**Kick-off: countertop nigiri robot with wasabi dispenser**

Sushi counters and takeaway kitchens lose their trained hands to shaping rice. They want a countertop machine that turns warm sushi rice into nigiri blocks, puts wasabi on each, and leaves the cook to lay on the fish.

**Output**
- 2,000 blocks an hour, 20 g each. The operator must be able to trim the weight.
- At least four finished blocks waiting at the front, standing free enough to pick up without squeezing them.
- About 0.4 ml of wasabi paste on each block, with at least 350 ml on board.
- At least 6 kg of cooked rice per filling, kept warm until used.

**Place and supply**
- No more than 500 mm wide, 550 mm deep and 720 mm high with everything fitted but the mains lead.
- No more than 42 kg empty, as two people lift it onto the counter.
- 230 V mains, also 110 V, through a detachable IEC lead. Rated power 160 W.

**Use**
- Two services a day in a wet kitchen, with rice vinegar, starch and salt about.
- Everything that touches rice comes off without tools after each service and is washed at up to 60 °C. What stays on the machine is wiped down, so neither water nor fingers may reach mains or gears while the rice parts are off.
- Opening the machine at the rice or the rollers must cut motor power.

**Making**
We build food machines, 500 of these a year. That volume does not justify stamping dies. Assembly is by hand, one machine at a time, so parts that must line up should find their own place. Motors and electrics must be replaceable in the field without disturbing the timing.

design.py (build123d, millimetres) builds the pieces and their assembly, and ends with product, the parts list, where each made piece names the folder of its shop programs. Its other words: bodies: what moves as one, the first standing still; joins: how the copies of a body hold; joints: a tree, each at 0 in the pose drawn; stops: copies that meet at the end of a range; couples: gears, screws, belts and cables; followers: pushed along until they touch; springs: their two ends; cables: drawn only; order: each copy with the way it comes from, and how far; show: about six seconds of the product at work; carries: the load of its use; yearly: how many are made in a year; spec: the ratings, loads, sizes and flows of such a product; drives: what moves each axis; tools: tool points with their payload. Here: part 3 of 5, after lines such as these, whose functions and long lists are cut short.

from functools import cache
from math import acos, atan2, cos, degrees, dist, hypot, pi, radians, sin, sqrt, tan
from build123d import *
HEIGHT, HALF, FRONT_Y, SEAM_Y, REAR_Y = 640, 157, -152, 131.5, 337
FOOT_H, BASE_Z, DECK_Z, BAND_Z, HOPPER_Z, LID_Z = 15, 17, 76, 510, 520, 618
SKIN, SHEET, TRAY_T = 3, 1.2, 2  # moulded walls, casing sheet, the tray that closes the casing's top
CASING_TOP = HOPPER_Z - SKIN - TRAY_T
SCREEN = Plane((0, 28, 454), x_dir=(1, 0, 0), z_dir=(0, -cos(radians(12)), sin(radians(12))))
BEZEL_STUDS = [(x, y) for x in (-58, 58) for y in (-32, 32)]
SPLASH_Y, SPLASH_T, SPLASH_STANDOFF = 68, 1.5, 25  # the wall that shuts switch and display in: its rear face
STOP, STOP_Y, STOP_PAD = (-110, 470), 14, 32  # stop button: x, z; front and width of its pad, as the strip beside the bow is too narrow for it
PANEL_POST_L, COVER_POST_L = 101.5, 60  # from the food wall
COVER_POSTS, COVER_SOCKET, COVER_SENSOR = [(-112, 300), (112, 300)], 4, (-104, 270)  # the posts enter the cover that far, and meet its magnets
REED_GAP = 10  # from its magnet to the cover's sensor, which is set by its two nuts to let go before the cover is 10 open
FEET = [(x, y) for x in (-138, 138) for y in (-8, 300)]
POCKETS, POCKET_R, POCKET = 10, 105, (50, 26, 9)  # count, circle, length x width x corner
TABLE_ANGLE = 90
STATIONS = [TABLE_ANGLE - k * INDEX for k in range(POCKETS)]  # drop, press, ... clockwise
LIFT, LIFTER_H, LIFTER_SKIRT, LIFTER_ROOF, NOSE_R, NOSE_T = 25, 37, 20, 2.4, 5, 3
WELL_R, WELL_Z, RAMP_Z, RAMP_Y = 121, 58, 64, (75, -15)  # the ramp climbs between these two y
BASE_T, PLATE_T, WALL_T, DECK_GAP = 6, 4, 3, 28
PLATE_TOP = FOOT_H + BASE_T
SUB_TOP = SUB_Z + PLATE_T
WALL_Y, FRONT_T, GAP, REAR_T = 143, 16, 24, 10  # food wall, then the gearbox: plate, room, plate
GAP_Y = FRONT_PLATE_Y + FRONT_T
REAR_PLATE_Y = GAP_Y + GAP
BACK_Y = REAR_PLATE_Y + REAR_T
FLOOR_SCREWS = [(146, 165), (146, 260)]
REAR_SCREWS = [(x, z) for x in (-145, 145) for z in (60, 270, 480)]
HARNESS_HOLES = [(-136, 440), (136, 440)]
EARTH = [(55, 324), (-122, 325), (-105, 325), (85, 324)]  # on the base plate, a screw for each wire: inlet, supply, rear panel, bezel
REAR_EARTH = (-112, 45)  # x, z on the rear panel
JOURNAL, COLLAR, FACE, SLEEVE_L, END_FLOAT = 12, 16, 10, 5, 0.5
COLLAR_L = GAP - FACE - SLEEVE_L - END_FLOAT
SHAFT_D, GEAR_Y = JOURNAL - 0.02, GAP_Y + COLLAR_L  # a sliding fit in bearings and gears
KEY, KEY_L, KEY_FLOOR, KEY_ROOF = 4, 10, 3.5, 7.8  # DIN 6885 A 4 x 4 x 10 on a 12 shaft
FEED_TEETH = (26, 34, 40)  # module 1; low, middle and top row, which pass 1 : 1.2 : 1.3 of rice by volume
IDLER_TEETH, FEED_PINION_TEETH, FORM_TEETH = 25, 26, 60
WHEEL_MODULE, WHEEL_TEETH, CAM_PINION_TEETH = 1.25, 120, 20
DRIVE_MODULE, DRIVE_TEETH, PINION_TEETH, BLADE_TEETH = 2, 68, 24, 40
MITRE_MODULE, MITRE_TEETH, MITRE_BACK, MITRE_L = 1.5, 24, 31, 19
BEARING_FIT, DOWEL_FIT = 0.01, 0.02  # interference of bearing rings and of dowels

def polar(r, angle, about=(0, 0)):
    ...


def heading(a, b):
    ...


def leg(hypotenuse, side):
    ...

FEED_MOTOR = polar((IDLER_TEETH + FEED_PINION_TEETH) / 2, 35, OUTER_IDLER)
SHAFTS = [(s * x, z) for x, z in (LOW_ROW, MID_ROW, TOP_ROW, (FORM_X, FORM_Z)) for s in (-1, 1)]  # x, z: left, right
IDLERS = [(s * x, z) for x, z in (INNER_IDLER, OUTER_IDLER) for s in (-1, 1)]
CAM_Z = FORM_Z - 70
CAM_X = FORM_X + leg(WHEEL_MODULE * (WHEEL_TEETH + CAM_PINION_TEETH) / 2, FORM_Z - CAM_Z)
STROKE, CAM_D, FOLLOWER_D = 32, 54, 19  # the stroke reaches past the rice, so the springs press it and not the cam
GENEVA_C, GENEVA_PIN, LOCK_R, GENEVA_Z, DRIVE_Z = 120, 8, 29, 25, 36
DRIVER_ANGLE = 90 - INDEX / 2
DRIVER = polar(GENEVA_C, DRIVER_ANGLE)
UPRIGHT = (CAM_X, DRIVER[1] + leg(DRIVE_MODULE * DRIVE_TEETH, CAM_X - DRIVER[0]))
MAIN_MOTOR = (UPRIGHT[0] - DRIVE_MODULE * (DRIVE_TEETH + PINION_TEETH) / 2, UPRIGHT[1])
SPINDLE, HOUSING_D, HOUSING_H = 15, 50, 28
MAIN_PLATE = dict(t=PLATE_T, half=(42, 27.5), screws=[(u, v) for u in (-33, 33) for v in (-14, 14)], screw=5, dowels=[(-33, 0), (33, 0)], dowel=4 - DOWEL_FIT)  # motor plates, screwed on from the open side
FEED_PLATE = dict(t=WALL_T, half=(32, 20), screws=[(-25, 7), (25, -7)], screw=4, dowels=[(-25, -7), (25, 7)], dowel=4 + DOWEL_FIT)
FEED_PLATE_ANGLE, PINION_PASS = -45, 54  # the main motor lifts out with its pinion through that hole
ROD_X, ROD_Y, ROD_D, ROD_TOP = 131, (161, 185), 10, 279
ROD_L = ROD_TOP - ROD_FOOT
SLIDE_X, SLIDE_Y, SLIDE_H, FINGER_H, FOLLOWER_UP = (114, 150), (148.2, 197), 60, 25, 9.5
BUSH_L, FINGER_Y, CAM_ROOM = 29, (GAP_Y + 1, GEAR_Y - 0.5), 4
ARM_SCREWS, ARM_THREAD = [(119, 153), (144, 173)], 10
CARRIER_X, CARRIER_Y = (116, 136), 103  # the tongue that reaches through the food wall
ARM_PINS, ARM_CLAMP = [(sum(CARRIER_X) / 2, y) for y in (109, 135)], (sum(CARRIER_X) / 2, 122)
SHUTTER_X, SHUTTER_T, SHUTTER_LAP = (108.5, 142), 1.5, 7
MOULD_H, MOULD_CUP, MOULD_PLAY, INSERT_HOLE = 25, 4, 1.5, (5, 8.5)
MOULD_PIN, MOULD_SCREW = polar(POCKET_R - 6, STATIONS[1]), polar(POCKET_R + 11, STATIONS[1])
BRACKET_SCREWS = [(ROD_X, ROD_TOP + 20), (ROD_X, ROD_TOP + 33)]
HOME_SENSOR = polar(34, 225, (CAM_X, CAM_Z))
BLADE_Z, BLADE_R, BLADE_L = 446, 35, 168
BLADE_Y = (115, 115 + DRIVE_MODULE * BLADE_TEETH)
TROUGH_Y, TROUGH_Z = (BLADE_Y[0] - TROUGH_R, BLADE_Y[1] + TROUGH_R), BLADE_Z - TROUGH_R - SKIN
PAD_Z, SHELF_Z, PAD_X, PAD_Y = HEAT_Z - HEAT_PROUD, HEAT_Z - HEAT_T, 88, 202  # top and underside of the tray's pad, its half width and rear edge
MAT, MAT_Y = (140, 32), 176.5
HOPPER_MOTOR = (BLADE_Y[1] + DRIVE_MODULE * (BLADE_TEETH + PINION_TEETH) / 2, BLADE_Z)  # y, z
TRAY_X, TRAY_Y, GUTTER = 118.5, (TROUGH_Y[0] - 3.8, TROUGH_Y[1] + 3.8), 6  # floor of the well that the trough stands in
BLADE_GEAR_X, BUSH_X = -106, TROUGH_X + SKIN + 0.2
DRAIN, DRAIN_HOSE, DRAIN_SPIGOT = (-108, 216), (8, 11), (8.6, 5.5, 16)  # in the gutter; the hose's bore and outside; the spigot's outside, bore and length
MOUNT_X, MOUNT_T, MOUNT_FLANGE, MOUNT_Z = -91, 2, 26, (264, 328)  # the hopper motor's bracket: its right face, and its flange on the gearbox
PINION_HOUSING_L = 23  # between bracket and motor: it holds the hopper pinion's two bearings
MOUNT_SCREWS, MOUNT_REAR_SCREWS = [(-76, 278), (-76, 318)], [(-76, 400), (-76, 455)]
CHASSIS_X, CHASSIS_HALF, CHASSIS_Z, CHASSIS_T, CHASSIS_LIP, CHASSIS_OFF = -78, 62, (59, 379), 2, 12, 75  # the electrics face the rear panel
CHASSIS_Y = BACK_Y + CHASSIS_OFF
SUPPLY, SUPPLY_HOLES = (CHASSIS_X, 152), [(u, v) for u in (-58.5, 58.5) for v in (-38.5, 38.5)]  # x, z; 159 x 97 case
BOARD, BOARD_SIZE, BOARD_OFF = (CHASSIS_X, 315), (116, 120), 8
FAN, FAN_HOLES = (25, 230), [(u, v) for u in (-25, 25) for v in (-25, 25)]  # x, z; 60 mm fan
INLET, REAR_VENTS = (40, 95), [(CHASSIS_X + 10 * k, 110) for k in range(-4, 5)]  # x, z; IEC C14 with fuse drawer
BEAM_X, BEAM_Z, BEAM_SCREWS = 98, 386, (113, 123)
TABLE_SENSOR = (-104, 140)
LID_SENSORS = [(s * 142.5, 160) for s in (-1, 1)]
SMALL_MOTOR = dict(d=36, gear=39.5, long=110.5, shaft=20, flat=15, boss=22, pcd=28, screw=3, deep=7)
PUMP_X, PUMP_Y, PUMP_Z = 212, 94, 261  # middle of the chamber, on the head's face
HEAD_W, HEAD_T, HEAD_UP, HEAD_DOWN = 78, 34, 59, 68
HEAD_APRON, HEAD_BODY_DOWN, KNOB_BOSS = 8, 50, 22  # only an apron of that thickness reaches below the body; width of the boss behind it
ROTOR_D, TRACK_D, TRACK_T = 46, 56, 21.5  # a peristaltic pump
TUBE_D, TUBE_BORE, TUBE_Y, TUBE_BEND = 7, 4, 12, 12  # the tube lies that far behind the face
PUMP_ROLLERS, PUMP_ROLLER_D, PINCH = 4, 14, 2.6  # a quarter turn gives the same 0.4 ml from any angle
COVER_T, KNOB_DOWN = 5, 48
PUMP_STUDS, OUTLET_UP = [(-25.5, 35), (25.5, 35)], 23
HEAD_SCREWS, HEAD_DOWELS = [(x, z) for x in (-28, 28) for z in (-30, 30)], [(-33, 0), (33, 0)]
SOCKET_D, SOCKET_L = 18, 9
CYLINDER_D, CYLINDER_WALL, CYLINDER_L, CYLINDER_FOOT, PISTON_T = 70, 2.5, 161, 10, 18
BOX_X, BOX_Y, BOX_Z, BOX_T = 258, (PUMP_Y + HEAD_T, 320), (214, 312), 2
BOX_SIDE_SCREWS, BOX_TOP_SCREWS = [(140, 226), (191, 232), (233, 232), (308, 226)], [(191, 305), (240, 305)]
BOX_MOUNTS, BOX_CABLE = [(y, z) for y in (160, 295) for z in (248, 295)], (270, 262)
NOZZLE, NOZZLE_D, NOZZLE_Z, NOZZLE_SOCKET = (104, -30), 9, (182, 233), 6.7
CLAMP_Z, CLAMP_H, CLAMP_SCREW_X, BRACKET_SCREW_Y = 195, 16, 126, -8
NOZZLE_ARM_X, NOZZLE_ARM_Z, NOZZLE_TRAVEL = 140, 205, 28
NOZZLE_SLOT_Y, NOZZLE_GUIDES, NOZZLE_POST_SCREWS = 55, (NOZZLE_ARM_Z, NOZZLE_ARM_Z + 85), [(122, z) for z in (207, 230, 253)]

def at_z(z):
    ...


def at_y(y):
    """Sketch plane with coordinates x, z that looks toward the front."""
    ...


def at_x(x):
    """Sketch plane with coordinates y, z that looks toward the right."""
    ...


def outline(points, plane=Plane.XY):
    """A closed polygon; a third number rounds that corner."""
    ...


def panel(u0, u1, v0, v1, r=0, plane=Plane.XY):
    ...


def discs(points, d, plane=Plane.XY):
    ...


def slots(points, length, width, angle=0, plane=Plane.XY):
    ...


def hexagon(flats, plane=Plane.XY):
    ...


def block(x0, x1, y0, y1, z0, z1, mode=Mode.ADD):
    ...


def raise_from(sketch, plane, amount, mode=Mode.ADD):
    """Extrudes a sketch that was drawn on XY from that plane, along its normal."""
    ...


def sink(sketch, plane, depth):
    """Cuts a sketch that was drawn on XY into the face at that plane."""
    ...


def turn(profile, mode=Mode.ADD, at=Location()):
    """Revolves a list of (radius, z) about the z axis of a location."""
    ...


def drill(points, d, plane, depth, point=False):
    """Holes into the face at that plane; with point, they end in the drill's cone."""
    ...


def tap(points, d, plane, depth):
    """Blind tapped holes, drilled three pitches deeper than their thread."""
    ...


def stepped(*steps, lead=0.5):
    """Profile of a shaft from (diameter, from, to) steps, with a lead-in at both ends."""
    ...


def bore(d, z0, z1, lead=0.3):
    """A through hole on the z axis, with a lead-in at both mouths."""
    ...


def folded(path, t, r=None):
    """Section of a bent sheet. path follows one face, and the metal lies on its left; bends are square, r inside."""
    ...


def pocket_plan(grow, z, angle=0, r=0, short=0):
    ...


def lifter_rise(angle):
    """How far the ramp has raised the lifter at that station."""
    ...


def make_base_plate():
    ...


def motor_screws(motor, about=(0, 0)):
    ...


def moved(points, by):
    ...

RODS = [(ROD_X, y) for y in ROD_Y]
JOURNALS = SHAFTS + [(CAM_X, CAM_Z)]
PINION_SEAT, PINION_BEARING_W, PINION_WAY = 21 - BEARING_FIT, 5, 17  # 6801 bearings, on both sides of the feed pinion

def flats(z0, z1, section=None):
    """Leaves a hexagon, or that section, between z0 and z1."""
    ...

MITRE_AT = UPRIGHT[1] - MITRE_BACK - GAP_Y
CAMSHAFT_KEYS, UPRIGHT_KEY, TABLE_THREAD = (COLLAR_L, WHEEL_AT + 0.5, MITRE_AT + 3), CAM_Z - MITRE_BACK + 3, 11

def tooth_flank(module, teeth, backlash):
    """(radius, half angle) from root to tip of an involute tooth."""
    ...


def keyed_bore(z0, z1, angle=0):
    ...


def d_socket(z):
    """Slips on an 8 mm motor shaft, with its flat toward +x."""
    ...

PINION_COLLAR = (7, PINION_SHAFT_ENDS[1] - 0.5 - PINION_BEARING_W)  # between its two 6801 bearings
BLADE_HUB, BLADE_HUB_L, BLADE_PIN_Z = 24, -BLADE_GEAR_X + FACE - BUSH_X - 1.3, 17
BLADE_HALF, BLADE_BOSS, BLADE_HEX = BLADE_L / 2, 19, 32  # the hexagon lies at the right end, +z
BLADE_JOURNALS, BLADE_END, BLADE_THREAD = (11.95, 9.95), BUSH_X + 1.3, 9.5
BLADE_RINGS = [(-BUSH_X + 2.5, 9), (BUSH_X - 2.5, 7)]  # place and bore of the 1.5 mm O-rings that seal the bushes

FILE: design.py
@cache
def make_blade_shaft():
    """The wheel sits at -z. With the thumb screw out of its other end it pulls out to the left, and the blade lifts out."""
    left, step, (large, small) = BLADE_GEAR_X - FACE, BLADE_HALF - BLADE_HEX - 0.5, BLADE_JOURNALS
    with BuildPart() as shaft:
        turn(stepped((small, left, left + BLADE_HUB_L), (large, left + BLADE_HUB_L, BLADE_HALF), (small, BLADE_HALF, BLADE_END)))
        flats(step, BLADE_HALF)
        for z, d in BLADE_RINGS:
            turn([(d / 2 + 0.25, z - 1), (7, z - 1), (7, z + 1), (d / 2 + 0.25, z + 1)], Mode.SUBTRACT)
        drill([(0, left + BLADE_PIN_Z)], 4, at_x(6), 12)
        tap([(0, 0)], 4, at_z(BLADE_END), BLADE_THREAD)
    return shaft.part


# ================================================================ press
@cache
def make_press_slide():
    """Two ball bushes in line on each rod take the cam's moment as a couple, 45 N each at most; a finger carries the cam's roller."""
    (x0, x1), (y0, y1), top = SLIDE_X, SLIDE_Y, at_z(SLIDE_H)
    front, back = FINGER_Y
    with BuildPart() as slide:
        raise_from(outline([(x0, y0, 2), (x1, y0, 2), (x1, y1, 2), (x0 + CAM_ROOM, y1, 2), (x0 + CAM_ROOM, back, 7), (CAM_X - 9, back, 1), (CAM_X - 9, front, 1), (x0, front, 7)]), Plane.XY, FINGER_H)
        raise_from(panel(x0 + CAM_ROOM, x1, y0, y1, 2), Plane.XY, SLIDE_H)
        drill(RODS, 11, top, SLIDE_H)
        raise_from(discs(RODS, 19 - BEARING_FIT), Plane.XY, 2 * BUSH_L, Mode.SUBTRACT)
        tap([(x, -y) for x, y in ARM_SCREWS], 4, Plane((0, 0, 0), x_dir=(1, 0, 0), z_dir=(0, 0, -1)), ARM_THREAD)
        drill([(CAM_X, FOLLOWER_UP)], 6, at_y(front), back - front)
    return slide.part


@cache
def make_arm_carrier():
    """Holds the ball bushes in; its tongue reaches through the food wall."""
    (x0, x1), (left, right), front, rear = SLIDE_X, CARRIER_X, SLIDE_Y[0], SLIDE_Y[1] - 1
    top, clear = at_z(PLATE_T), x0 + 5.5  # of the cam
    with BuildPart() as carrier:
        raise_from(outline([(left, CARRIER_Y, 3), (right, CARRIER_Y, 3), (right, front), (x1, front, 2), (x1, rear, 2), (clear, rear, 2), (clear, front + 20, 2), (x0, front + 14, 2), (x0, front), (left, front)]), Plane.XY, PLATE_T)
        drill(RODS, 12, top, PLATE_T)
        drill(ARM_SCREWS, 4.3, top, PLATE_T)
        drill(ARM_PINS, 4 - DOWEL_FIT, top, PLATE_T)
        drill([ARM_CLAMP], 5, top, PLATE_T)
    return carrier.part


@cache
def make_shutter():
    """Rides on the carrier's tongue behind the food wall, and covers the window over the whole stroke. y = 0 is the carrier's underside."""
    reach = STROKE + SHUTTER_LAP
    with BuildPart() as shutter:
        raise_from(panel(*SHUTTER_X, -reach, PLATE_T + reach, 3), Plane.XY, SHUTTER_T)
        sink(panel(CARRIER_X[0] - 0.1, CARRIER_X[1] + 0.1, -0.1, PLATE_T + 0.1), at_z(SHUTTER_T), SHUTTER_T)
    return shutter.part

@cache
def make_press_arm():
    """Lies on the carrier's two pins under a thumb screw, and lifts off with the mould for washing."""
    (left, right), rear, way = CARRIER_X, WALL_Y - 2, STATIONS[1]
    inner, outer = polar(POCKET_R - 12, way), polar(POCKET_R + 20, way)
    top = at_z(PLATE_T)
    with BuildPart() as arm:
        raise_from(outline([(right, rear, 3), (left, rear, 3), (left, 122, 8), (*polar(6, way + 90, outer), 6), (*polar(6, way + 90, inner), 5), (*polar(8, way - 90, inner), 5), (right, CARRIER_Y - 2, 8)]), Plane.XY, PLATE_T)
        drill(ARM_PINS, 4.1, top, PLATE_T)
        drill([ARM_CLAMP], 5.5, top, PLATE_T)
        drill([MOULD_PIN], 4 - DOWEL_FIT, top, PLATE_T)
        drill([MOULD_SCREW], 4.5, top, PLATE_T)
    return arm.part


@cache
def make_press_mould():
    """Rounds the top of the block; its rim lies at z = 0."""
    with BuildPart() as mould:
        extrude(pocket_plan(-MOULD_PLAY, 0), MOULD_H, dir=(0, 0, 1))
        with BuildPart(mode=Mode.SUBTRACT) as cup:
            extrude(pocket_plan(-MOULD_PLAY - 1.5, 0), MOULD_CUP, dir=(0, 0, 1))
            fillet(cup.edges().group_by(Axis.Z)[-1], 3)
        drill([(hypot(*MOULD_SCREW) - POCKET_R, 0)], INSERT_HOLE[0], at_z(MOULD_H), INSERT_HOLE[1])
        drill([(hypot(*MOULD_PIN) - POCKET_R, 0)], 4.1, at_z(MOULD_H), 5, point=True)
    return mould.part


@cache
def make_rod_bracket():
    y = WALL_Y + WALL_T
    with BuildPart() as bracket:
        raise_from(folded([(SLIDE_Y[1], ROD_TOP + WALL_T), (y + WALL_T, ROD_TOP + WALL_T), (y + WALL_T, BRACKET_SCREWS[1][1] + 7)], WALL_T), at_x(ROD_X - 12), 24)
        drill(RODS, 5.5, at_z(ROD_TOP + WALL_T), WALL_T)
        drill(BRACKET_SCREWS, 3, at_y(y), WALL_T)
    return bracket.part


def coil(outer, wire, length):
    with BuildPart() as spring:
        turn([(outer / 2 - wire, 0), (outer / 2, 0), (outer / 2, length), (outer / 2 - wire, length)])
    return spring.part


PRESS_SPRING = dict(wire=1.2, outer=14, active_coils=16, free_length=105)  # the two press the rice with some 30 N
SLIDE_SPRING, SLIDE_SPRING_L = dict(wire=0.7, outer=7.5, active_coils=3, free_length=11.5), 6  # 12 N each: the nozzle's arm holds 10 N by friction


@cache
def make_press_spring():
    return coil(PRESS_SPRING["outer"], PRESS_SPRING["wire"], ROD_TOP - SLIDE_Z - SLIDE_H)


@cache
def make_slide_spring():
    return coil(SLIDE_SPRING["outer"], SLIDE_SPRING["wire"], SLIDE_SPRING_L)


# ================================================================ paste dispenser
RECESS_DEPTH, STUD_DEPTH, HEAD_THREAD, KNOB_DEPTH = 2.5, 9.5, 11.5, 22.5  # recess for the motor's screws and threads in the head
INLET_NOTCH, INLET_UP, INLET_LEAN = (12, 17), 40, 70  # width, depth and foot of the notch for the barb; the tube's slant from there to the track
BARB_SEAT, TUBE_END = 4, HEAD_W / 2 + 9  # the barb's shoulder, under the head's top; where the tube's free run begins
GROOVE_W, GROOVE_DEPTH = TUBE_D - 0.2, TUBE_Y + TUBE_D / 2


def tube_path():
    """From the barb down the left side, half round the rotor, and out at the right."""
    r = (TRACK_D - TUBE_D) / 2
    turn_off = INLET_UP - TUBE_BEND * tan(radians(INLET_LEAN / 2))
    with BuildLine() as path:
        FilletPolyline((0, HEAD_UP - BARB_SEAT - 3), (0, turn_off), (-r, turn_off - r / tan(radians(INLET_LEAN))), (-r, 0), radius=TUBE_BEND)
        ThreePointArc((-r, 0), (0, -r), (r, 0))
        FilletPolyline((r, 0), (r, OUTLET_UP), (TUBE_END, OUTLET_UP), radius=TUBE_BEND)
    return path.wire()


def tube_groove():
    """Open to the face, so that the tube is laid in by hand; it grips the tube."""
    with BuildSketch() as groove:
        trace(tube_path(), GROOVE_W)
    return groove.sketch


def inlet_notch():
    return panel(-INLET_NOTCH[0] / 2, INLET_NOTCH[0] / 2, INLET_UP, HEAD_UP + 8, 3)


HEAD_DOWEL_HOLE = (3.9, 5)  # diameter and depth: acetal grips a 4 mm dowel by 0.1


@cache
def make_pump_head():
    """The paste stays in the tube and wets nothing here. Lies with its face up at z = 0; the product's z is its y."""
    face, back = Plane.XY, Plane((0, 0, -HEAD_T), x_dir=(1, 0, 0), z_dir=(0, 0, -1))
    top = Plane((0, HEAD_UP, -TUBE_Y), x_dir=(1, 0, 0), z_dir=(0, 1, 0))
    with BuildPart() as head:
        raise_from(panel(-HEAD_W / 2, HEAD_W / 2, -HEAD_DOWN, HEAD_UP, 6), face, -HEAD_APRON)
        right = [(KNOB_BOSS / 2, -KNOB_DOWN - KNOB_BOSS / 2, 4), (KNOB_BOSS / 2 + 8, -HEAD_BODY_DOWN, 9), (HEAD_W / 2, -HEAD_BODY_DOWN, 6), (HEAD_W / 2, HEAD_UP, 6)]
        raise_from(outline(right + [(-x, y, r) for x, y, r in right[::-1]]), face, -HEAD_T)
        drill([(0, 0)], TRACK_D, face, TRACK_T)
        sink(tube_groove(), face, GROOVE_DEPTH)
        sink(inlet_notch(), face, INLET_NOTCH[1])
        drill([(0, 0)], JOURNAL + 0.1, face, HEAD_T)
        tap(PUMP_STUDS, 4, face, STUD_DEPTH)
        tap([(0, -KNOB_DOWN)], 10, face, KNOB_DEPTH)
        drill([(0, 0)], 36, back, RECESS_DEPTH)
        tap(HEAD_SCREWS, 5, back, HEAD_THREAD)
        drill(HEAD_DOWELS, HEAD_DOWEL_HOLE[0], back, HEAD_DOWEL_HOLE[1])
        drill([(0, 0)], SOCKET_D, top, SOCKET_L)
    return head.part


ROTOR_L, ROTOR_FLANGES, ROTOR_CORE = 30, (0.5, 6.5, 17.5, 20.5), 20
ROLLER_PINS, ROLLER_PIN_L = [polar(TRACK_D / 2 - PINCH - PUMP_ROLLER_D / 2, 360 / PUMP_ROLLERS * (k + 0.5)) for k in range(PUMP_ROLLERS)], 16


@cache
def make_pump_rotor():
    """A spool for the rollers, on a shank that runs in the head and slips on the motor's shaft. z is the depth behind the head's face."""
    face, front, rear, back = ROTOR_FLANGES
    with BuildPart() as rotor:
        turn(stepped((ROTOR_D, face, front), (ROTOR_CORE, front, rear), (ROTOR_D, rear, back), (SHAFT_D, back, ROTOR_L)))
        d_socket(ROTOR_L)
        drill(ROLLER_PINS, 4 - DOWEL_FIT, at_z(back), ROLLER_PIN_L + 1.5)
    return rotor.part


PUMP_ROLLER_Z = (ROTOR_FLANGES[1] + 0.2, ROTOR_FLANGES[2] - 0.2)


@cache
def make_pump_roller():
    """Turns on a 4 mm dowel.."""
    with BuildPart() as roller:
        turn(stepped((PUMP_ROLLER_D, *PUMP_ROLLER_Z)))
        bore(4.1, *PUMP_ROLLER_Z)
    return roller.part


@cache
def make_pump_cover():
    """Hangs loose on two shoulder screws by its keyholes, and seals nothing; the knob's flange clamps the arch."""
    x, foot, knob, top = HEAD_W / 2, -HEAD_DOWN + 11, -KNOB_DOWN, HEAD_UP - 9
    with BuildPart() as cover:
        raise_from(outline([(-x, foot, 3), (-25, foot, 2), (-25, knob), (25, knob), (25, foot, 2), (x, foot, 3), (x, top, 5), (-x, top, 5)]), Plane.XY, COVER_T)
        face = at_z(COVER_T)
        drill([(0, knob)], 36, face, COVER_T)
        sink(slots(moved(PUMP_STUDS, (0, -4)), 13.4, 5.4, 90), face, COVER_T)
        drill(moved(PUMP_STUDS, (0, -8)), 10, face, COVER_T)
    return cover.part


KNOB_BAR = (13, 6, 15)  # width, foot and top of the grip
KNOB_STEM = COVER_T + 20


@cache
def make_pump_knob():
    """z = 0 is the flange's seat on the cover."""
    width, foot, top = KNOB_BAR
    with BuildPart() as knob:
        turn(stepped((10, -KNOB_STEM, -COVER_T + 2), (8, -COVER_T + 2, 0), (48, 0, 2), (38, 2, top), lead=1))
        for s in (-1, 1):
            block(*sorted((s * width / 2, s * 20)), -20, 20, foot, top, Mode.SUBTRACT)
    return knob.part


CYLINDER_BORE = CYLINDER_D - 2 * CYLINDER_WALL
CYLINDER_SEAT, CAP_SPIGOT, ROD_THREAD = CYLINDER_BORE + 1, 5, 10
SEAT_LEAD = (0.5, 1.6)  # width and depth: 17 degrees, ISO 3601-2
BLEED_NUT, BLEED_RING, BLEED_GROOVE, BLEED_HOLE = (20, 5), (14, 1.5), (2.2, 1.15), (2, 4.7)  # the nut's diameter and height, its O-ring, the groove's width and depth, the hole and its radius
CAP_RECESS = (BLEED_NUT[0] + 2, BLEED_NUT[1] + 0.5)  # for that nut


def ring_groove(r, bore_d, middle):
    """Points of a groove at radius r for a 2.5 cord, squeezed by 14 % in that bore."""
    root = bore_d / 2 - 2.15
    return [(r, middle - 1.7), (root, middle - 1.7), (root, middle + 1.7), (r, middle + 1.7)]


@cache
def make_paste_cylinder():
    with BuildPart() as cylinder:
        raise_from(discs([(0, 0)], CYLINDER_D), Plane.XY, CYLINDER_L)
        drill([(0, 0)], CYLINDER_BORE, at_z(CYLINDER_L), CYLINDER_L)
        drill([(0, 0)], CYLINDER_SEAT, at_z(CYLINDER_FOOT), CYLINDER_FOOT)
        turn([(0, 0), (CYLINDER_SEAT / 2 + SEAT_LEAD[0], 0), (CYLINDER_SEAT / 2, SEAT_LEAD[1]), (0, SEAT_LEAD[1])], Mode.SUBTRACT)  # lead-in for the foot and its ring
        turn([(0, -3), (CYLINDER_BORE / 2, -3), (CYLINDER_BORE / 2 + 1, 0), (0, 0)], Mode.SUBTRACT, Pos(0, 0, CYLINDER_L))  # lead-in for the piston's ring
    return cylinder.part


FOOT_FUNNEL = 5


@cache
def make_cylinder_foot():
    """Pressed into the cylinder with a 61 x 2.5 O-ring."""
    r, spigot, end = CYLINDER_SEAT / 2 + 0.08, SOCKET_D / 2 - 0.05, 0.5 - SOCKET_L
    with BuildPart() as foot:
        turn([(6, end), (spigot - 0.5, end), (spigot, end + 0.5), (spigot, 0), (r, 0), *ring_groove(r, CYLINDER_SEAT, CYLINDER_FOOT / 2), (r, CYLINDER_FOOT - 0.8), (r - 0.8, CYLINDER_FOOT),
              (20, CYLINDER_FOOT), (4.5, FOOT_FUNNEL), (3, FOOT_FUNNEL), (3, -BARB_SEAT), (6, -BARB_SEAT)])
    return foot.part


@cache
def make_cylinder_cap():
    """Lifts off for filling; it guides the rod, and lets air in round it."""
    r = CYLINDER_BORE / 2 - 0.15
    with BuildPart() as cap:
        recess = [(2.75, CAP_RECESS[1] - CAP_SPIGOT), (CAP_RECESS[0] / 2, CAP_RECESS[1] - CAP_SPIGOT), (CAP_RECESS[0] / 2, -CAP_SPIGOT)]
        turn([*recess, (r - 0.8, -CAP_SPIGOT), (r, 0.8 - CAP_SPIGOT), (r, 0), (CYLINDER_D / 2 + 0.5, 0), (CYLINDER_D / 2 + 0.5, 5), (CYLINDER_D / 2 - 0.5, 6), (2.75, 6)])
    return cap.part


@cache
def make_follower_piston():
    """Follows the paste down, sealed by a soft 60 x 2.5 O-ring of 40 Shore. The rod is its bleed screw: two turns back lift the rod's nut off an O-ring
    round the bleed hole, and the piston is seated on the paste, or drawn out, with some 20 N.."""
    r = CYLINDER_BORE / 2 - 0.2
    with BuildPart() as piston:
        turn([(0, 0), (r - 0.5, 0), (r, 0.5), *ring_groove(r, CYLINDER_BORE, PISTON_T / 2), (r, PISTON_T - 0.5), (r - 0.5, PISTON_T), (0, PISTON_T)])
        tap([(0, 0)], 5, at_z(PISTON_T), ROD_THREAD + 1.5)
        middle, (wide, deep) = sum(BLEED_RING) / 2, BLEED_GROOVE
        turn([(middle - wide / 2, PISTON_T - deep), (middle + wide / 2, PISTON_T - deep), (middle + wide / 2, PISTON_T), (middle - wide / 2, PISTON_T)], Mode.SUBTRACT)
        drill([(BLEED_HOLE[1], 0)], BLEED_HOLE[0], at_z(PISTON_T), PISTON_T)
    return piston.part


PISTON_ROD_Z, PISTON_ROD_THREAD = CYLINDER_FOOT + PISTON_T - ROD_THREAD, ROD_THREAD + BLEED_NUT[1] + 1
PISTON_ROD_L = CYLINDER_L + 18 - PISTON_ROD_Z


@cache
def make_piston_rod():
    with BuildPart() as rod:
        turn(stepped((5, 0, PISTON_ROD_L)))
    return rod.part


@cache
def make_motor_box():
    """A tray: the tall wall hangs on the casing, the front carries motor and pump head."""
    t, (y0, y1), (z0, z1) = BOX_T, BOX_Y, BOX_Z
    left, right, top = HALF, BOX_X - SHEET, z1 - SHEET
    with BuildPart() as box:
        raise_from(folded([(y0 + t, top), (y0 + t, z0 + t), (y1 - t, z0 + t), (y1 - t, top - t), (y1 - 25, top - t)][::-1], t), at_x(left + 2 * t + 1), right - left - 4 * t - 2)
        raise_from(folded([(right - t, z0 + 26), (right - t, z0 + t), (left + t, z0 + t), (left + t, top)], t), at_y(y0 + 2 * t + 1), y0 - y1 + 4 * t + 2)
        front = at_y(y0).shift_origin((PUMP_X, y0, PUMP_Z))
        drill([(0, 0)], SMALL_MOTOR["boss"] + 0.1, front, t)
        drill(HEAD_DOWELS, 4 + DOWEL_FIT, front, t)
        drill(motor_screws(SMALL_MOTOR), 3.3, front, t)
        drill(HEAD_SCREWS, 5.5, front, t)
        drill(BOX_MOUNTS, 4.5, at_x(left + t), t)
        drill([BOX_CABLE], 20, at_x(left + t), t)
        drill(BOX_SIDE_SCREWS, 5.4, at_x(right), t)
        drill(BOX_TOP_SCREWS, 5.4, at_z(top), t)
    return box.part


BOX_PLUG = (218, 256)


@cache
def make_motor_box_cover():
    (y0, y1), (z0, z1) = BOX_Y, BOX_Z
    with BuildPart() as cover:
        raise_from(folded([(HALF + 0.5, z1 - SHEET), (BOX_X - SHEET, z1 - SHEET), (BOX_X - SHEET, z0)], SHEET, 5), at_y(y0 + 0.5), y0 + 0.5 - y1)
        side = at_x(BOX_X)
        drill(BOX_SIDE_SCREWS, 4.5, side, SHEET)
        drill(BOX_TOP_SCREWS, 4.5, at_z(z1), SHEET)
        drill([BOX_PLUG], 20, side, SHEET)
        for k in range(-7, 8):  # vents; the middle ones stop short of the plug
            foot = {0: 284, 1: 280, 2: 272, 3: 260}.get(abs(k), 248)
            sink(slots([(BOX_PLUG[0] + 2 + 11 * k, (foot + 300) / 2)], 300 - foot, 3.5, 90), side, SHEET)
    return cover.part


@cache
def make_nozzle():
    """Its socket grips the 7 mm tube."""
    long, r, socket = NOZZLE_Z[1] - NOZZLE_Z[0], NOZZLE_D / 2, NOZZLE_SOCKET / 2
    with BuildPart() as nozzle:
        turn([(1.5, 0), (r - 1.5, 0), (r, 2.5), (r, long), (socket, long), (socket, long - 12), (1.5, long - 13.1)])
    return nozzle.part


CLAMP_Y, CLAMP_T, CLAMP_SLIT, BRACKET_T = NOZZLE[1] + NOZZLE_D / 2, 1, 0.5, 4


@cache
def make_nozzle_clamp():
    """A strip that hooks round the nozzle and draws it against the bracket. The nozzle's axis is z."""
    r, t = NOZZLE_D / 2, CLAMP_T
    with BuildPart() as clamp:
        extrude(folded([(CLAMP_SCREW_X + 12 - NOZZLE[0], r - CLAMP_SLIT), (r, r - CLAMP_SLIT), (r, 0)], t, 1.5), CLAMP_H / 2, both=True)
        with BuildSketch():
            Circle(r + t)
            Circle(r, mode=Mode.SUBTRACT)
            add(panel(-10, 10, 0, 10), mode=Mode.SUBTRACT)
            add(panel(-r - t, -r, 0, 3))
        extrude(amount=CLAMP_H / 2, both=True)
        drill([(CLAMP_SCREW_X - NOZZLE[0], 0)], 4.5, at_y(r - CLAMP_SLIT - t), t)
    return clamp.part


@cache
def make_nozzle_bracket():
    x = NOZZLE_ARM_X + PLATE_T
    with BuildPart() as bracket:
        raise_from(folded([(x, BRACKET_SCREW_Y + 8), (x, CLAMP_Y + BRACKET_T), (NOZZLE[0] - 5, CLAMP_Y + BRACKET_T)], BRACKET_T), at_z(CLAMP_Z - CLAMP_H / 2), CLAMP_H)
        drill([(CLAMP_SCREW_X, CLAMP_Z)], 4, at_y(CLAMP_Y), BRACKET_T)
        drill([(BRACKET_SCREW_Y, CLAMP_Z)], 4.5, at_x(x + BRACKET_T), BRACKET_T)
    return bracket.part


@cache
def make_nozzle_arm():
    """Lies flat, with the product's y and z as its x and y. Its upright stands behind the cover."""
    z, foot, tip, top = NOZZLE_ARM_Z, CLAMP_Z - CLAMP_H / 2, BRACKET_SCREW_Y - 9, NOZZLE_GUIDES[1] + 8
    front, tail = NOZZLE_SLOT_Y - 8, NOZZLE_SLOT_Y + 8
    with BuildPart() as arm:
        raise_from(outline([(tail, z - 10, 3), (tail, top, 3), (front, top, 3), (front, z + 10, 3), (tip + 8, z + 10, 6), (tip, z, 2), (tip, foot, 2), (4, foot, 3), (14, z - 10, 3)]), Plane.XY, PLATE_T)
        drill([(BRACKET_SCREW_Y, CLAMP_Z)], 4, at_z(PLATE_T), PLATE_T)
        drill([(NOZZLE_SLOT_Y, guide) for guide in NOZZLE_GUIDES], 4.1, at_z(PLATE_T), PLATE_T)
    return arm.part


@cache
def make_nozzle_post():
    """Close behind the cover. Two sprung shoulder screws, far apart, run in its slot: the arm is set from outside, and stays by friction.."""
    low, high = NOZZLE_GUIDES[0] - NOZZLE_TRAVEL - 2.5, NOZZLE_GUIDES[1] + NOZZLE_TRAVEL + 2.5
    (x, first), (_, last) = NOZZLE_POST_SCREWS[0], NOZZLE_POST_SCREWS[-1]
    with BuildPart() as post:
        raise_from(folded([(NOZZLE_ARM_X, NOZZLE_SLOT_Y), (NOZZLE_ARM_X, WALL_Y), (x - 8, WALL_Y)], WALL_T), at_z(first - 10), last - first + 20)
        raise_from(panel(NOZZLE_SLOT_Y - 10, NOZZLE_SLOT_Y + 10, low - 6, high + 6, 3), at_x(NOZZLE_ARM_X), -WALL_T)
        drill(NOZZLE_POST_SCREWS, 3.4, at_y(WALL_Y - WALL_T), WALL_T)
        sink(slots([(NOZZLE_SLOT_Y, (low + high) / 2)], high - low, 5.25, 90), at_x(NOZZLE_ARM_X), WALL_T)
    return post.part


# ================================================================ bought parts
def turned(profile):
    with BuildPart() as part:
        turn(profile)
    return part.part


@cache
def ring(inner, outer, z0, z1, inside=0, outside=0):
    """inside and outside are the radii of its edges."""
    return turned([(inner / 2, z0, inside), (outer / 2, z0, outside), (outer / 2, z1, outside), (inner / 2, z1, inside)])


@cache
def pin(d, length):
    return turned(stepped((d, 0, length), lead=d / 10))


@cache
def screw(kind, d, length):
    """ISO 4762 cap, ISO 7380 button or ISO 7045 pan head screw, or ISO 4026 set screw."""
    head, high = {"cap": (1.5 * d + 1, d), "button": ({3: 5.7, 4: 7.6, 5: 9.5, 6: 10.5}[d], 0.55 * d), "pan": {3: (5.6, 2.4), 4: (8, 3.1), 5: (9.5, 3.7), 6: (12, 4.6)}[d], "set": (d, 0)}[kind]
    crown = {"cap": [(head / 2, 0), (head / 2, high - 0.4), (head / 2 - 0.4, high)], "button": [(head / 2, 0), (head / 2, 0.3), (head * 0.42, high * 0.6), (head * 0.24, high)],
             "pan": [(head / 2, 0), (head / 2, high * 0.45), (head * 0.43, high * 0.8), (head * 0.3, high)], "set": []}[kind]
    with BuildPart() as part:
        turn([(0, -length), (d * 0.38, -length), (d / 2, d * 0.12 - length), (d / 2, 0), *crown, (0, high)])
        if kind == "pan":
            for a in (0, 90):
                sink(Rot(0, 0, a) * panel(-d * 0.5, d * 0.5, -d * 0.1, d * 0.1), at_z(high), high * 0.6)
        else:
            sink(hexagon(d * (0.8 if kind == "cap" else 0.55)), at_z(high), d * 0.4)
    return part.part


@cache
def thumb_screw(d, length):
    head, disc, high = {4: (16, 3.5, 9.5), 5: (20, 4, 11.5)}[d]
    return turned([(0, -length), (d * 0.38, -length), (d / 2, d * 0.12 - length), (d / 2, 0), (d, 0), (d, high - disc - 1), (d + 1, high - disc), (head / 2 - 0.4, high - disc), (head / 2, high - disc + 0.4),
                   (head / 2, high - 0.4), (head / 2 - 0.4, high), (d, high), (d - 0.5, high - 0.6), (0, high - 0.6)])


@cache
def low_thumb_screw():
    return turned([(0, -8), (1.5, -8), (2, -7.5), (2, 0), (7.6, 0), (8, 0.4), (8, 3.1), (7.6, 3.5), (0, 3.5)])


@cache
def shoulder_screw(length):
    """A 5 mm shoulder of that length under the head, then an M4 thread."""
    with BuildPart() as part:
        turn(stepped((4, -length - 8, -length - 2), (3, -length - 2, -length), (4.98, -length, 0), (9, 0, 4), lead=0.4))
        sink(hexagon(2.5), at_z(4), 2.4)
    return part.part


@cache
def nut(d):
    with BuildPart() as part:
        extrude(hexagon({3: 5.5, 4: 7, 8: 13}[d]), 4 if d == 8 else 0.8 * d, dir=(0, 0, 1))
        drill([(0, 0)], d, at_z(d), d)
    return part.part


@cache
def standoff(d, length, stud):
    """Hexagon standoff: male stud toward -z, female thread at its top."""
    with BuildPart() as part:
        extrude(hexagon({3: 5.5, 4: 7}[d]), length, dir=(0, 0, 1))
        raise_from(discs([(0, 0)], d), Plane.XY, -stud)
        drill([(0, 0)], d, at_z(length), min(length - 1.5, 10))
    return part.part


@cache
def weld_stud(d, length):
    return turned([(0, 0), (d / 2 + 0.75, 0), (d / 2 + 0.75, 1), (d / 2, 1), (d / 2, length - 0.3), (d / 2 - 0.3, length), (0, length)])


def magnet(d, high):
    return turned([(0, 0), (d / 2, 0), (d / 2, high), (0, high)])


@cache
def clinch_nut():
    return turned([(2, -0.9), (2.7, -0.9), (2.7, 0), (3.95, 0), (3.95, 2), (2, 2)])


BEARINGS = {"6001": (12, 17.1, 28, 8), "6801": (12, 14.9, 21, 5), "6002": (15, 20.4, 32, 9), "626": (6, 10.2, 19, 6)}


def inner_ring(name):
    small, split, _, width = BEARINGS[name]
    return ring(small, split, 0, width, inside=0.3)


def outer_ring(name):
    _, split, large, width = BEARINGS[name]
    return ring(split + 0.6, large, 0, width, outside=0.3)


@cache
def lip_seal(d, outer, width=7):
    """The closed face, with its wiper lip on the shaft, lies at z = width and looks toward the food; the hollow and the grease lip lie behind it."""
    r, h = d / 2, (outer - d) / 2
    section = ((0.93, 0), (1, 0.1), (1, 1), (0, 1), (0, 0.92), (0.25, 0.72), (0, 0.28), (0.3, 0.05), (0.45, 0.05), (0.42, 0.68), (0.72, 0.68), (0.76, 0))
    return turned([(r + a * h, b * width) for a, b in section])


@cache
def o_ring(inner, cord):
    with BuildPart() as part:
        Torus((inner + cord) / 2, cord / 2)
    return part.part


def pump_tube():
    path = tube_path()
    with BuildPart() as tube:
        with BuildSketch(Plane(path @ 0, z_dir=path % 0)) as section:
            Circle(TUBE_D / 2)
            Circle(TUBE_BORE / 2, mode=Mode.SUBTRACT)
        sweep(section.sketch, path)
    return tube.part


@cache
def flanged_bush(d, length):
    flange = {8: 15, 10: 18, 12: 20}[d]
    return turned([(d / 2 + 0.02, 1 - length), (d / 2 + 0.7, 1 - length), (d / 2 + 1, 1.8 - length), (d / 2 + 1, 0), (flange / 2, 0), (flange / 2, 1), (d / 2 + 0.02, 1)])


@cache
def circlip(groove, width):
    with BuildPart() as part:
        with BuildSketch():
            Circle(groove / 2 + width)
            add(panel(-4.6, 4.6, -groove / 2 - 3.3, -groove / 2 + 2, 1.2))
            Circle(groove / 2, mode=Mode.SUBTRACT)
            add(panel(-1.4, 1.4, -20, 0), mode=Mode.SUBTRACT)
        extrude(amount=1)
    return part.part


@cache
def parallel_key(length=KEY_L):
    with BuildPart() as part:
        extrude(slots([(0, 0)], length, KEY), KEY, dir=(0, 0, 1))
    return part.part


@cache
def mitre_gear():
    """Straight bevel teeth; the apex lies MITRE_BACK above its back, a tooth and the keyway toward +x."""
    r, virtual = MITRE_MODULE * MITRE_TEETH / 2, MITRE_TEETH * sqrt(2)
    cone = r * sqrt(2)
    flank = tooth_flank(MITRE_MODULE, virtual, 0.2)
    section = [(x - cone, y) for x, y in [polar(q, -a) for q, a in flank[1:]] + [polar(q, a) for q, a in flank[:0:-1]]]
    section = [(-3, section[0][1]), *section, (-3, section[-1][1])]

    def tooth_plane(share):
        return Plane((r * share, 0, MITRE_BACK - r * share), x_dir=(1, 0, 1), z_dir=(-1, 0, 1))

    def root(share):
        return (r - 1.35) * share, MITRE_BACK - (r + 1.35) * share

    with BuildPart() as gear:
        turn([(6, 0), (13, 0), (13, 9), (root(1)[0] - 1.5, root(1)[1] - 1.5), root(1), root(0.7), (root(0.7)[0] - 1, root(0.7)[1] - 1), (6, root(0.7)[1] - 1)])
        tooth = loft([outline([(x * s, y * s) for x, y in section], tooth_plane(s)) for s in (0.99, 0.71)], mode=Mode.PRIVATE)
        add([Rot(0, 0, 360 / MITRE_TEETH * k) * tooth for k in range(MITRE_TEETH)])
        keyed_bore(0, MITRE_L)
        drill([(0, 4.5)], 5, at_y(-13), 8)
    return gear.part


def motor_case(m):
    with BuildPart() as case:
        r = m["d"] / 2
        turn([(4.05, 2.5), (m["boss"] / 2, 2.5), (m["boss"] / 2, 0), (r, 0), (r, -m["gear"]), (r - 0.3, -m["gear"] - 0.3), (r - 0.3, 14 - m["long"]), (r - 2, 13 - m["long"]), (r - 2, -m["long"]), (0, -m["long"]), (0, -6), (4.05, -6)])
        block(-7, 7, -2.5, 2.5, -m["long"] - 4.5, -m["long"])
        drill(motor_screws(m), m["screw"], Plane.XY, m["deep"])
    return case.part


def motor_shaft(m):
    """Its flat looks toward +x."""
    with BuildPart() as shaft:
        turn(stepped((7.98, -6, m["shaft"]), lead=0.3))
        block(3, 5, -5, 5, m["shaft"] - m["flat"], m["shaft"], Mode.SUBTRACT)
    return shaft.part


def cuboid(length, width, z0, z1, r=0, holes=(), d=0):
    with BuildPart() as part:
        raise_from(panel(-length / 2, length / 2, -width / 2, width / 2, r), at_z(z0), z1 - z0)
        if holes:
            drill(holes, d, at_z(z1), z1 - z0)
    return part.part


def power_supply():
    with BuildPart() as supply:
        block(-79.5, 62.5, -48.5, 48.5, 0, 30)
        block(62.5, 79.5, -48.5, 48.5, 0, 8)
        block(64, 77, -33.5, 33.5, 8, 21)
        raise_from(discs(SUPPLY_HOLES, 3), Plane.XY, 2.5, Mode.SUBTRACT)
        drill([(70.5, 9.5 * k) for k in range(-3, 4)], 7, at_z(21), 3)
    return supply.part


def mains_inlet():
    with BuildPart() as inlet:
        raise_from(outline([(-25, 0, 4), (-15.5, -18, 2), (15.5, -18, 2), (25, 0, 4), (15.5, 18, 2), (-15.5, 18, 2)]), Plane.XY, 3)
        raise_from(panel(-13.6, 13.6, -15.85, 15.85, 2), Plane.XY, -24)
        sink(outline([(-12, -3, 1), (12, -3, 1), (12, 8), (7, 13), (-7, 13), (-12, 8)]), at_z(3), 17)
        drill([(-20, 0), (20, 0)], 3.4, at_z(3), 3)
        for x, y in ((-7, 0), (7, 0), (0, 9)):
            block(x - 0.4, x + 0.4, y - 2.4, y + 2.4, -32, -2)
    return inlet.part


ROCKER_TABS, SLEEVE_END = [(x, y) for x in (0, 10) for y in (-5.5, 5.5)], -37


@cache
def tab_sleeve():
    with BuildPart() as sleeve:
        block(-2.5, 2.5, -4.75, 4.75, SLEEVE_END, -17)
        block(-0.39, 0.39, -3.15, 3.15, -26, -17, Mode.SUBTRACT)
    return sleeve.part


def rocker_body():
    with BuildPart() as body:
        raise_from(panel(-15.5, 15.5, -12.5, 12.5, 1), Plane.XY, 2.2)
        raise_from(panel(-14.1, 14.1, -10.85, 10.85, 1.6), Plane.XY, -17)
        for s in (-1, 1):
            block(*sorted((s * 14, s * 14.7)), -4, 4, -7, -SKIN - 0.15)
        for x, y in ROCKER_TABS:
            block(x - 0.4, x + 0.4, y - 3.15, y + 3.15, -26, -17)
        block(-12.3, 12.3, -9.2, 9.2, -5, 3, Mode.SUBTRACT)
        drill([(0, 0)], 3.1, at_y(-10), 20)
    return body.part


def rocker():
    with BuildPart() as part:
        raise_from(outline([(-11.4, -1), (11.4, -1), (11.4, 3), (0, 3.6), (-11.4, 6.5)]), at_y(9), 18)
        raise_from(discs([(0, 0)], 3), at_y(9.9), 19.8)
    return part.part


def fan():
    with BuildPart() as part:
        add(cuboid(60, 60, 0, 25, 4, FAN_HOLES, 4.3))
        turn([(15.5, 0), (28.5, 0), (28.5, 25), (15.5, 25)], Mode.SUBTRACT)
        for a in (90, 210, 330):
            raise_from(Rot(0, 0, a) * panel(15, 29, -1.5, 1.5), Plane.XY, 3)
        for k in range(7):
            raise_from(outline([(-7, 6), (-6, 6), (7, 22), (6, 22)]), Plane(Rot(0, 0, k * 360 / 7) * at_x(13).location), 14)
    return part.part


def display_module():
    """Board with its electronics behind and the frame of the glass in front; z = 0 is the bezel's back."""
    with BuildPart() as module:
        add(cuboid(134, 84, -SKIN - 1.6, -SKIN, 2, BEZEL_STUDS, 3.4))
        add(cuboid(105.5, 67, -SKIN, 0))
        add(cuboid(96, 56, -12, -SKIN))
        sink(panel(-47.5, 47.5, -27, 27), Plane.XY, 1)
    return module.part


@cache
def barrel_sensor(length):
    """M8 x 1 barrel; its face lies on z = 0."""
    return turned([(0, 0), (3.5, 0), (4, -0.5), (4, 4 - length), (2.5, 3 - length), (2.5, -length), (0, -length)])


@cache
def grommet(t):
    return turned([(7.5, -2), (11, -2), (11.5, -1), (11.5, 0), (10, 0), (10, t), (11.5, t), (11.5, t + 1), (11, t + 2), (7.5, t + 2)])


SHEATH_D, SHEATH_Y, DISPLAY_CABLE = 8.4, (SPLASH_Y - 9, WALL_Y + 15), 5


@cache
def gland_body(cable_d):
    """M16 x 1.5, as tightened on its cable; its shoulder lies on z = 0."""
    with BuildPart() as gland:
        extrude(hexagon(19), 4, dir=(0, 0, 1))
        turn([(0, -8), (7.5, -8), (8, -7.5), (8, 8), (9.5, 8), (9.5, 18), (8.5, 21), (6.5, 22), (0, 22)])
        drill([(0, 0)], cable_d, at_z(22), 30)
    return gland.part


@cache
def gland_nut():
    with BuildPart() as part:
        extrude(hexagon(22), 5, dir=(0, 0, 1))
        drill([(0, 0)], 16, at_z(5), 5)
    return part.part


def guide_rod():
    with BuildPart() as rod:
        turn(stepped((ROD_D - 0.01, 0, ROD_L)))
        drill([(0, 0)], 5, at_z(ROD_L), 12)
        raise_from(discs([(0, 0)], 5), Plane.XY, 12, Mode.SUBTRACT)
    return rod.part


def hole_plug():
    return turned([(0, 1.5), (11, 1.5), (12, 0.6), (12, 0), (9.95, 0), (9.95, -SHEET - 0.05), (10.5, -SHEET - 0.6), (9.3, -8.5), (8.5, -8.5), (8.8, 0), (0, 0)])


def heater_mat():
    with BuildPart() as mat:
        add(cuboid(*MAT, 0, 1.5, 2))
        add(cuboid(24, 14, 1.5, 7, 2))
    return mat.part


def hose_clip():
    with BuildPart() as clip:
        add(ring(DRAIN_HOSE[1], DRAIN_HOSE[1] + 1.6, 0, 6))
        for s in (-1, 1):
            block(s * 2.5 - 0.4, s * 2.5 + 0.4, 5.4, 11, 0, 6)
    return clip.part


def hose_barb():
    with BuildPart() as barb:
        turn([(1.5, -8), (3, -8), (3, 0), (2.1, 0), (2.1, 7), (2.5, 7), (2, 13), (1.5, 13)])
        extrude(hexagon(8), 3, dir=(0, 0, 1))
        drill([(0, 0)], 3, at_z(3), 3)
    return barb.part


@cache
def ring_terminal(d):
    with BuildPart() as terminal:
        add(ring(d + 0.3, 2 * d, 0, 0.8))
        block(d / 2 + 0.5, 8, -2, 2, 0, 0.8)
        block(8, 17, -2.2, 2.2, 0, 4.4)
    return terminal.part


def rice_block():
    """A portion of 21 ml, as the press spreads it in its pocket."""
    with BuildPart() as rice:
        extrude(pocket_plan(-0.7, 0), 20, dir=(0, 0, 1))
        fillet(rice.edges().group_by(Axis.Z)[-1], 8)
    return rice.part


# ================================================================ timing of the gears, as the machine stands just after an index step
def meshing(a, angle, teeth_a, b, teeth_b, near=0):
    """Angle of a tooth of the gear at b, nearest to near, if the gear at a has a tooth at angle."""
    way, step = heading(a, b), 360 / teeth_b
    first = way + 180 + step / 2 - (angle - way) * teeth_a / teeth_b
    return first + round((near - first) / step) * step


def flip(p):
    """Seen along +y, x and -z turn as x and y do seen along +z."""
    return p[0], -p[1]


CRANK_ANGLE = DRIVER_ANGLE + 180 + 80  # the pin left its slot 8 degrees ago
UPRIGHT_ANGLE = meshing(DRIVER, CRANK_ANGLE, DRIVE_TEETH, UPRIGHT, DRIVE_TEETH)
MAIN_ANGLE = meshing(UPRIGHT, UPRIGHT_ANGLE, DRIVE_TEETH, MAIN_MOTOR, PINION_TEETH)
MITRE_STEP = 360 / MITRE_TEETH
CAM_ANGLE = -15 + (MITRE_STEP - UPRIGHT_ANGLE) % MITRE_STEP - MITRE_STEP / 2  # the lobe is some 80 degrees past the top, where it stood in the middle of the step
FORM_ANGLE = meshing(flip((CAM_X, CAM_Z)), CAM_ANGLE, CAM_PINION_TEETH, flip(SHAFTS[7]), WHEEL_TEETH, -15)  # the block drops in the middle of the table's dwell

IDLER_ANGLES = [0, meshing(flip(IDLERS[0]), 0, IDLER_TEETH, flip(IDLERS[1]), IDLER_TEETH)]
SHAFT_ANGLES = [meshing(flip(IDLERS[k % 2]), IDLER_ANGLES[k % 2], IDLER_TEETH, flip(SHAFTS[k]), FEED_TEETH[k // 2]) for k in range(4)]
IDLER_ANGLES += [meshing(flip(SHAFTS[k]), SHAFT_ANGLES[k], FEED_TEETH[1], flip(IDLERS[k]), IDLER_TEETH) for k in (2, 3)]
SHAFT_ANGLES += [meshing(flip(IDLERS[k]), IDLER_ANGLES[k], IDLER_TEETH, flip(SHAFTS[k + 2]), FEED_TEETH[2]) for k in (2, 3)] + [180 - FORM_ANGLE, FORM_ANGLE]
FEED_ANGLE = meshing(flip(IDLERS[3]), IDLER_ANGLES[3], IDLER_TEETH, flip(FEED_MOTOR), FEED_PINION_TEETH)
BLADE_AXES = [(y, BLADE_Z) for y in BLADE_Y]
BLADE_ANGLES = [0, meshing(BLADE_AXES[0], 0, BLADE_TEETH, BLADE_AXES[1], BLADE_TEETH, 30)]
HOPPER_ANGLE = meshing(BLADE_AXES[1], BLADE_ANGLES[1], BLADE_TEETH, HOPPER_MOTOR, PINION_TEETH, 90)
ROLLER_UP = -STROKE / 2 * sin(radians(CAM_ANGLE)) + leg((CAM_D + FOLLOWER_D) / 2, STROKE / 2 * cos(radians(CAM_ANGLE)))
PRESS_DROP = (STROKE + CAM_D + FOLLOWER_D) / 2 - ROLLER_UP  # below the top of its stroke
SLIDE_Z = CAM_Z + ROLLER_UP - FOLLOWER_UP
CARRIER_Z = SLIDE_Z - PLATE_T


# ================================================================ assembly
UP, DOWN, FRONT, REAR = Rot(0, 0, 0), Rot(180, 0, 0), Rot(90, 0, 0), Rot(-90, 0, 0)
RIGHT, LEFT = Plane.YZ.location, Plane.YZ.location * Rot(0, 180, 0)


def put(x, y, z, way=UP, angle=0):
    """A place whose z axis points that way, turned about it."""
    return Pos(x, y, z) * way * Rot(0, 0, angle)


def up(z, angle=0):
    return Pos(0, 0, z) * Rot(0, 0, angle)


def across(x, z):
    """A place on a shaft whose z axis points out along the shaft's x."""
    return Pos(x, 0, z) * Rot(0, 90, 0)


ON_JOURNAL = [put(x, GAP_Y, z, REAR, a) for (x, z), a in zip(JOURNALS, SHAFT_ANGLES + [CAM_ANGLE])]
ON_CAMSHAFT, ON_FORMER = ON_JOURNAL[8], ON_JOURNAL[7]
ON_TABLE, ON_UPRIGHT, ON_DRIVER = up(0, TABLE_ANGLE), put(*UPRIGHT, 0, UP, UPRIGHT_ANGLE), put(*DRIVER, 0, UP, CRANK_ANGLE)
ON_BLADES = [put(0, y, z, RIGHT, a) for (y, z), a in zip(BLADE_AXES, BLADE_ANGLES)]
ON_HEAD, ON_SCREEN = put(PUMP_X, PUMP_Y, PUMP_Z, FRONT), SCREEN.location
ON_CYLINDER, ON_ROTOR = Pos(PUMP_X, PUMP_Y + TUBE_Y, PUMP_Z + HEAD_UP), put(PUMP_X, PUMP_Y, PUMP_Z, REAR, 90)
ON_MAIN_MOTOR = put(*MAIN_MOTOR, SUB_TOP + MAIN_PLATE["t"], DOWN)
ON_FEED_PLATE = put(FEED_MOTOR[0], BACK_Y, FEED_MOTOR[1], REAR, -FEED_PLATE_ANGLE)
ON_MOTORS = [put(FEED_MOTOR[0], BACK_Y + FEED_PLATE["t"], FEED_MOTOR[1], FRONT, FEED_PLATE_ANGLE), put(MOUNT_X + PINION_HOUSING_L, *HOPPER_MOTOR, LEFT), put(PUMP_X, BOX_Y[0] + BOX_T, PUMP_Z, FRONT)]
MOTOR_ANGLES = [-FEED_ANGLE - FEED_PLATE_ANGLE, 180 - HOPPER_ANGLE, -90]
ON_FEED_PINION = put(FEED_MOTOR[0], GAP_Y, FEED_MOTOR[1], REAR, FEED_ANGLE)
ON_IDLERS = [put(x, GEAR_Y, z, REAR, a) for (x, z), a in zip(IDLERS, IDLER_ANGLES)]
ON_PINIONS = [put(*MAIN_MOTOR, DRIVE_Z, UP, MAIN_ANGLE), put(BLADE_GEAR_X - FACE, *HOPPER_MOTOR, RIGHT, HOPPER_ANGLE)]
ON_PINION_HOUSING, ON_PINION_SHAFT = (put(MOUNT_X, *HOPPER_MOTOR, RIGHT, a) for a in (0, HOPPER_ANGLE))
ON_MITRES = [ON_CAMSHAFT * up(MITRE_AT), ON_UPRIGHT * up(CAM_Z - MITRE_BACK)]
ON_SUPPLY = put(SUPPLY[0], CHASSIS_Y + CHASSIS_T, SUPPLY[1], REAR, -90)
ON_BOARD = put(BOARD[0], CHASSIS_Y + CHASSIS_T + BOARD_OFF, BOARD[1], REAR, 180)
ON_INLET, ON_FAN = put(INLET[0], REAR_Y, INLET[1], REAR), put(FAN[0], REAR_Y - SHEET, FAN[1], FRONT)
ON_EARTH = [put(x, y, PLATE_TOP, UP, a) for (x, y), a in zip(EARTH, (180, 180, 0, 0))] + [put(REAR_EARTH[0], REAR_Y - SHEET - 1, REAR_EARTH[1], FRONT)]
ON_BEZEL_EARTH = ON_SCREEN * put(*BEZEL_STUDS[3], -SKIN - 4, DOWN)
ON_GLANDS = [put(x, SPLASH_Y, z, REAR) for x, z in HARNESS_HOLES]
ON_STOP = put(STOP[0], STOP_Y, STOP[1], FRONT)
ON_FLOOR = [put(s * x, y, FOOT_H - SHEET, DOWN) for s in (1, -1) for x, y in FLOOR_SCREWS]  # toothed washers earth the side panels through their paint
ON_HEATER, ON_DRAIN = put(0, MAT_Y, SHELF_Z, DOWN), Pos(*DRAIN, TROUGH_Z - GUTTER - TRAY_T - 2)
ON_PISTON = ON_CYLINDER * up(CYLINDER_FOOT + PISTON_T)
ON_ROLLER = put(CAM_X, GEAR_Y + 0.5, SLIDE_Z + FOLLOWER_UP, REAR)
ON_LIFTERS = [put(*polar(POCKET_R, a), RAMP_Z + LIFTER_H + lifter_rise(a), UP, a) for a in STATIONS]
ON_BEAM = [put(BEAM_X - 5, POCKET_R, BEAM_Z, LEFT), put(5 - BEAM_X, POCKET_R, BEAM_Z, RIGHT)]
ON_TABLE_SENSOR, ON_COVER_SENSOR = put(TABLE_SENSOR[0], WALL_Y - 15, TABLE_SENSOR[1], FRONT), put(COVER_SENSOR[0], WALL_Y - COVER_POST_L + REED_GAP, COVER_SENSOR[1], FRONT)
ON_HOME_SENSOR = put(HOME_SENSOR[0], GEAR_Y + FACE + 1, HOME_SENSOR[1], FRONT)
ON_BARB = ON_CYLINDER * up(-BARB_SEAT) * DOWN
ON_NOZZLE_GUIDES = [put(NOZZLE_ARM_X - WALL_T, NOZZLE_SLOT_Y, z, LEFT) for z in NOZZLE_GUIDES]
ON_LID_SENSORS = [Pos(*p, CASING_TOP - 0.3) for p in LID_SENSORS]
BEAM_L, SENSOR_L, REED_L = 25, 30, 70
SENSOR_WALLS = [(at * up(-5), WALL_T) for at in ON_BEAM] + [(put(x, WALL_Y, z, FRONT), WALL_T) for x, z in (TABLE_SENSOR, COVER_SENSOR)] + [(put(HOME_SENSOR[0], REAR_PLATE_Y, HOME_SENSOR[1], FRONT), REAR_T)]
SENSOR_NUTS = [at * side for at, t in SENSOR_WALLS for side in (Pos(), up(-t) * DOWN)] + [put(*p, CASING_TOP - WALL_T, DOWN) for p in LID_SENSORS]
KEY_SEATS = [(at, COLLAR_L) for at in ON_JOURNAL] + [*[(ON_CAMSHAFT, z) for z in CAMSHAFT_KEYS[1:]], (ON_TABLE, GENEVA_Z), (ON_UPRIGHT, DRIVE_Z), (ON_UPRIGHT, UPRIGHT_KEY)]
PINION_SEATS = [ON_FEED_PINION * up(z) for z in (-PINION_BEARING_W, GAP)] + [ON_PINION_SHAFT * up(z) for z in (PINION_COLLAR[0] - PINION_BEARING_W, PINION_COLLAR[1])]
BEARING_SEATS = [at * up(z) for z in (-8, GAP) for at in ON_JOURNAL]
SPINDLE_SEATS = [at * up(SUB_TOP + z) for at in (ON_TABLE, ON_UPRIGHT) for z in (0, HOUSING_H - 9)]
CLINCH_SEATS = [
    *[put(x, REAR_Y - 2 * SHEET, z, FRONT) for x, z in REAR_SCREWS], *[put(HALF - SHEET, y, z, LEFT) for y, z in BOX_MOUNTS],
    *[put(BOX_X - SHEET - BOX_T, y, z, LEFT) for y, z in BOX_SIDE_SCREWS], *[put(x, y, BOX_Z[1] - SHEET - BOX_T, DOWN) for x, y in BOX_TOP_SCREWS],
    *[put(x, REAR_Y - SHEET - MOUNT_T, z, FRONT) for x, z in MOUNT_REAR_SCREWS],
]
SERVED = range(3, 8)  # the stations at which finished blocks stand

if __name__ == "__main__":
    assembly = Compound(children=[
        Pos(0, 0, FOOT_H) * make_base_plate(),  # Base plate-1
        *[Pos(x, y, FOOT_H) * turned([(0, -FOOT_H), (10, -FOOT_H), (11, 1 - FOOT_H), (12.5, -1.5), (0, -1.5)]) for x, y in FEET],  # Foot
        *[Pos(x, y, FOOT_H) * turned([(0, -1.5), (12.5, -1.5), (12.5, 0), (3, 0), (3, 17.3), (2.3, 18), (0, 18)]) for x, y in FEET],  # Foot stud
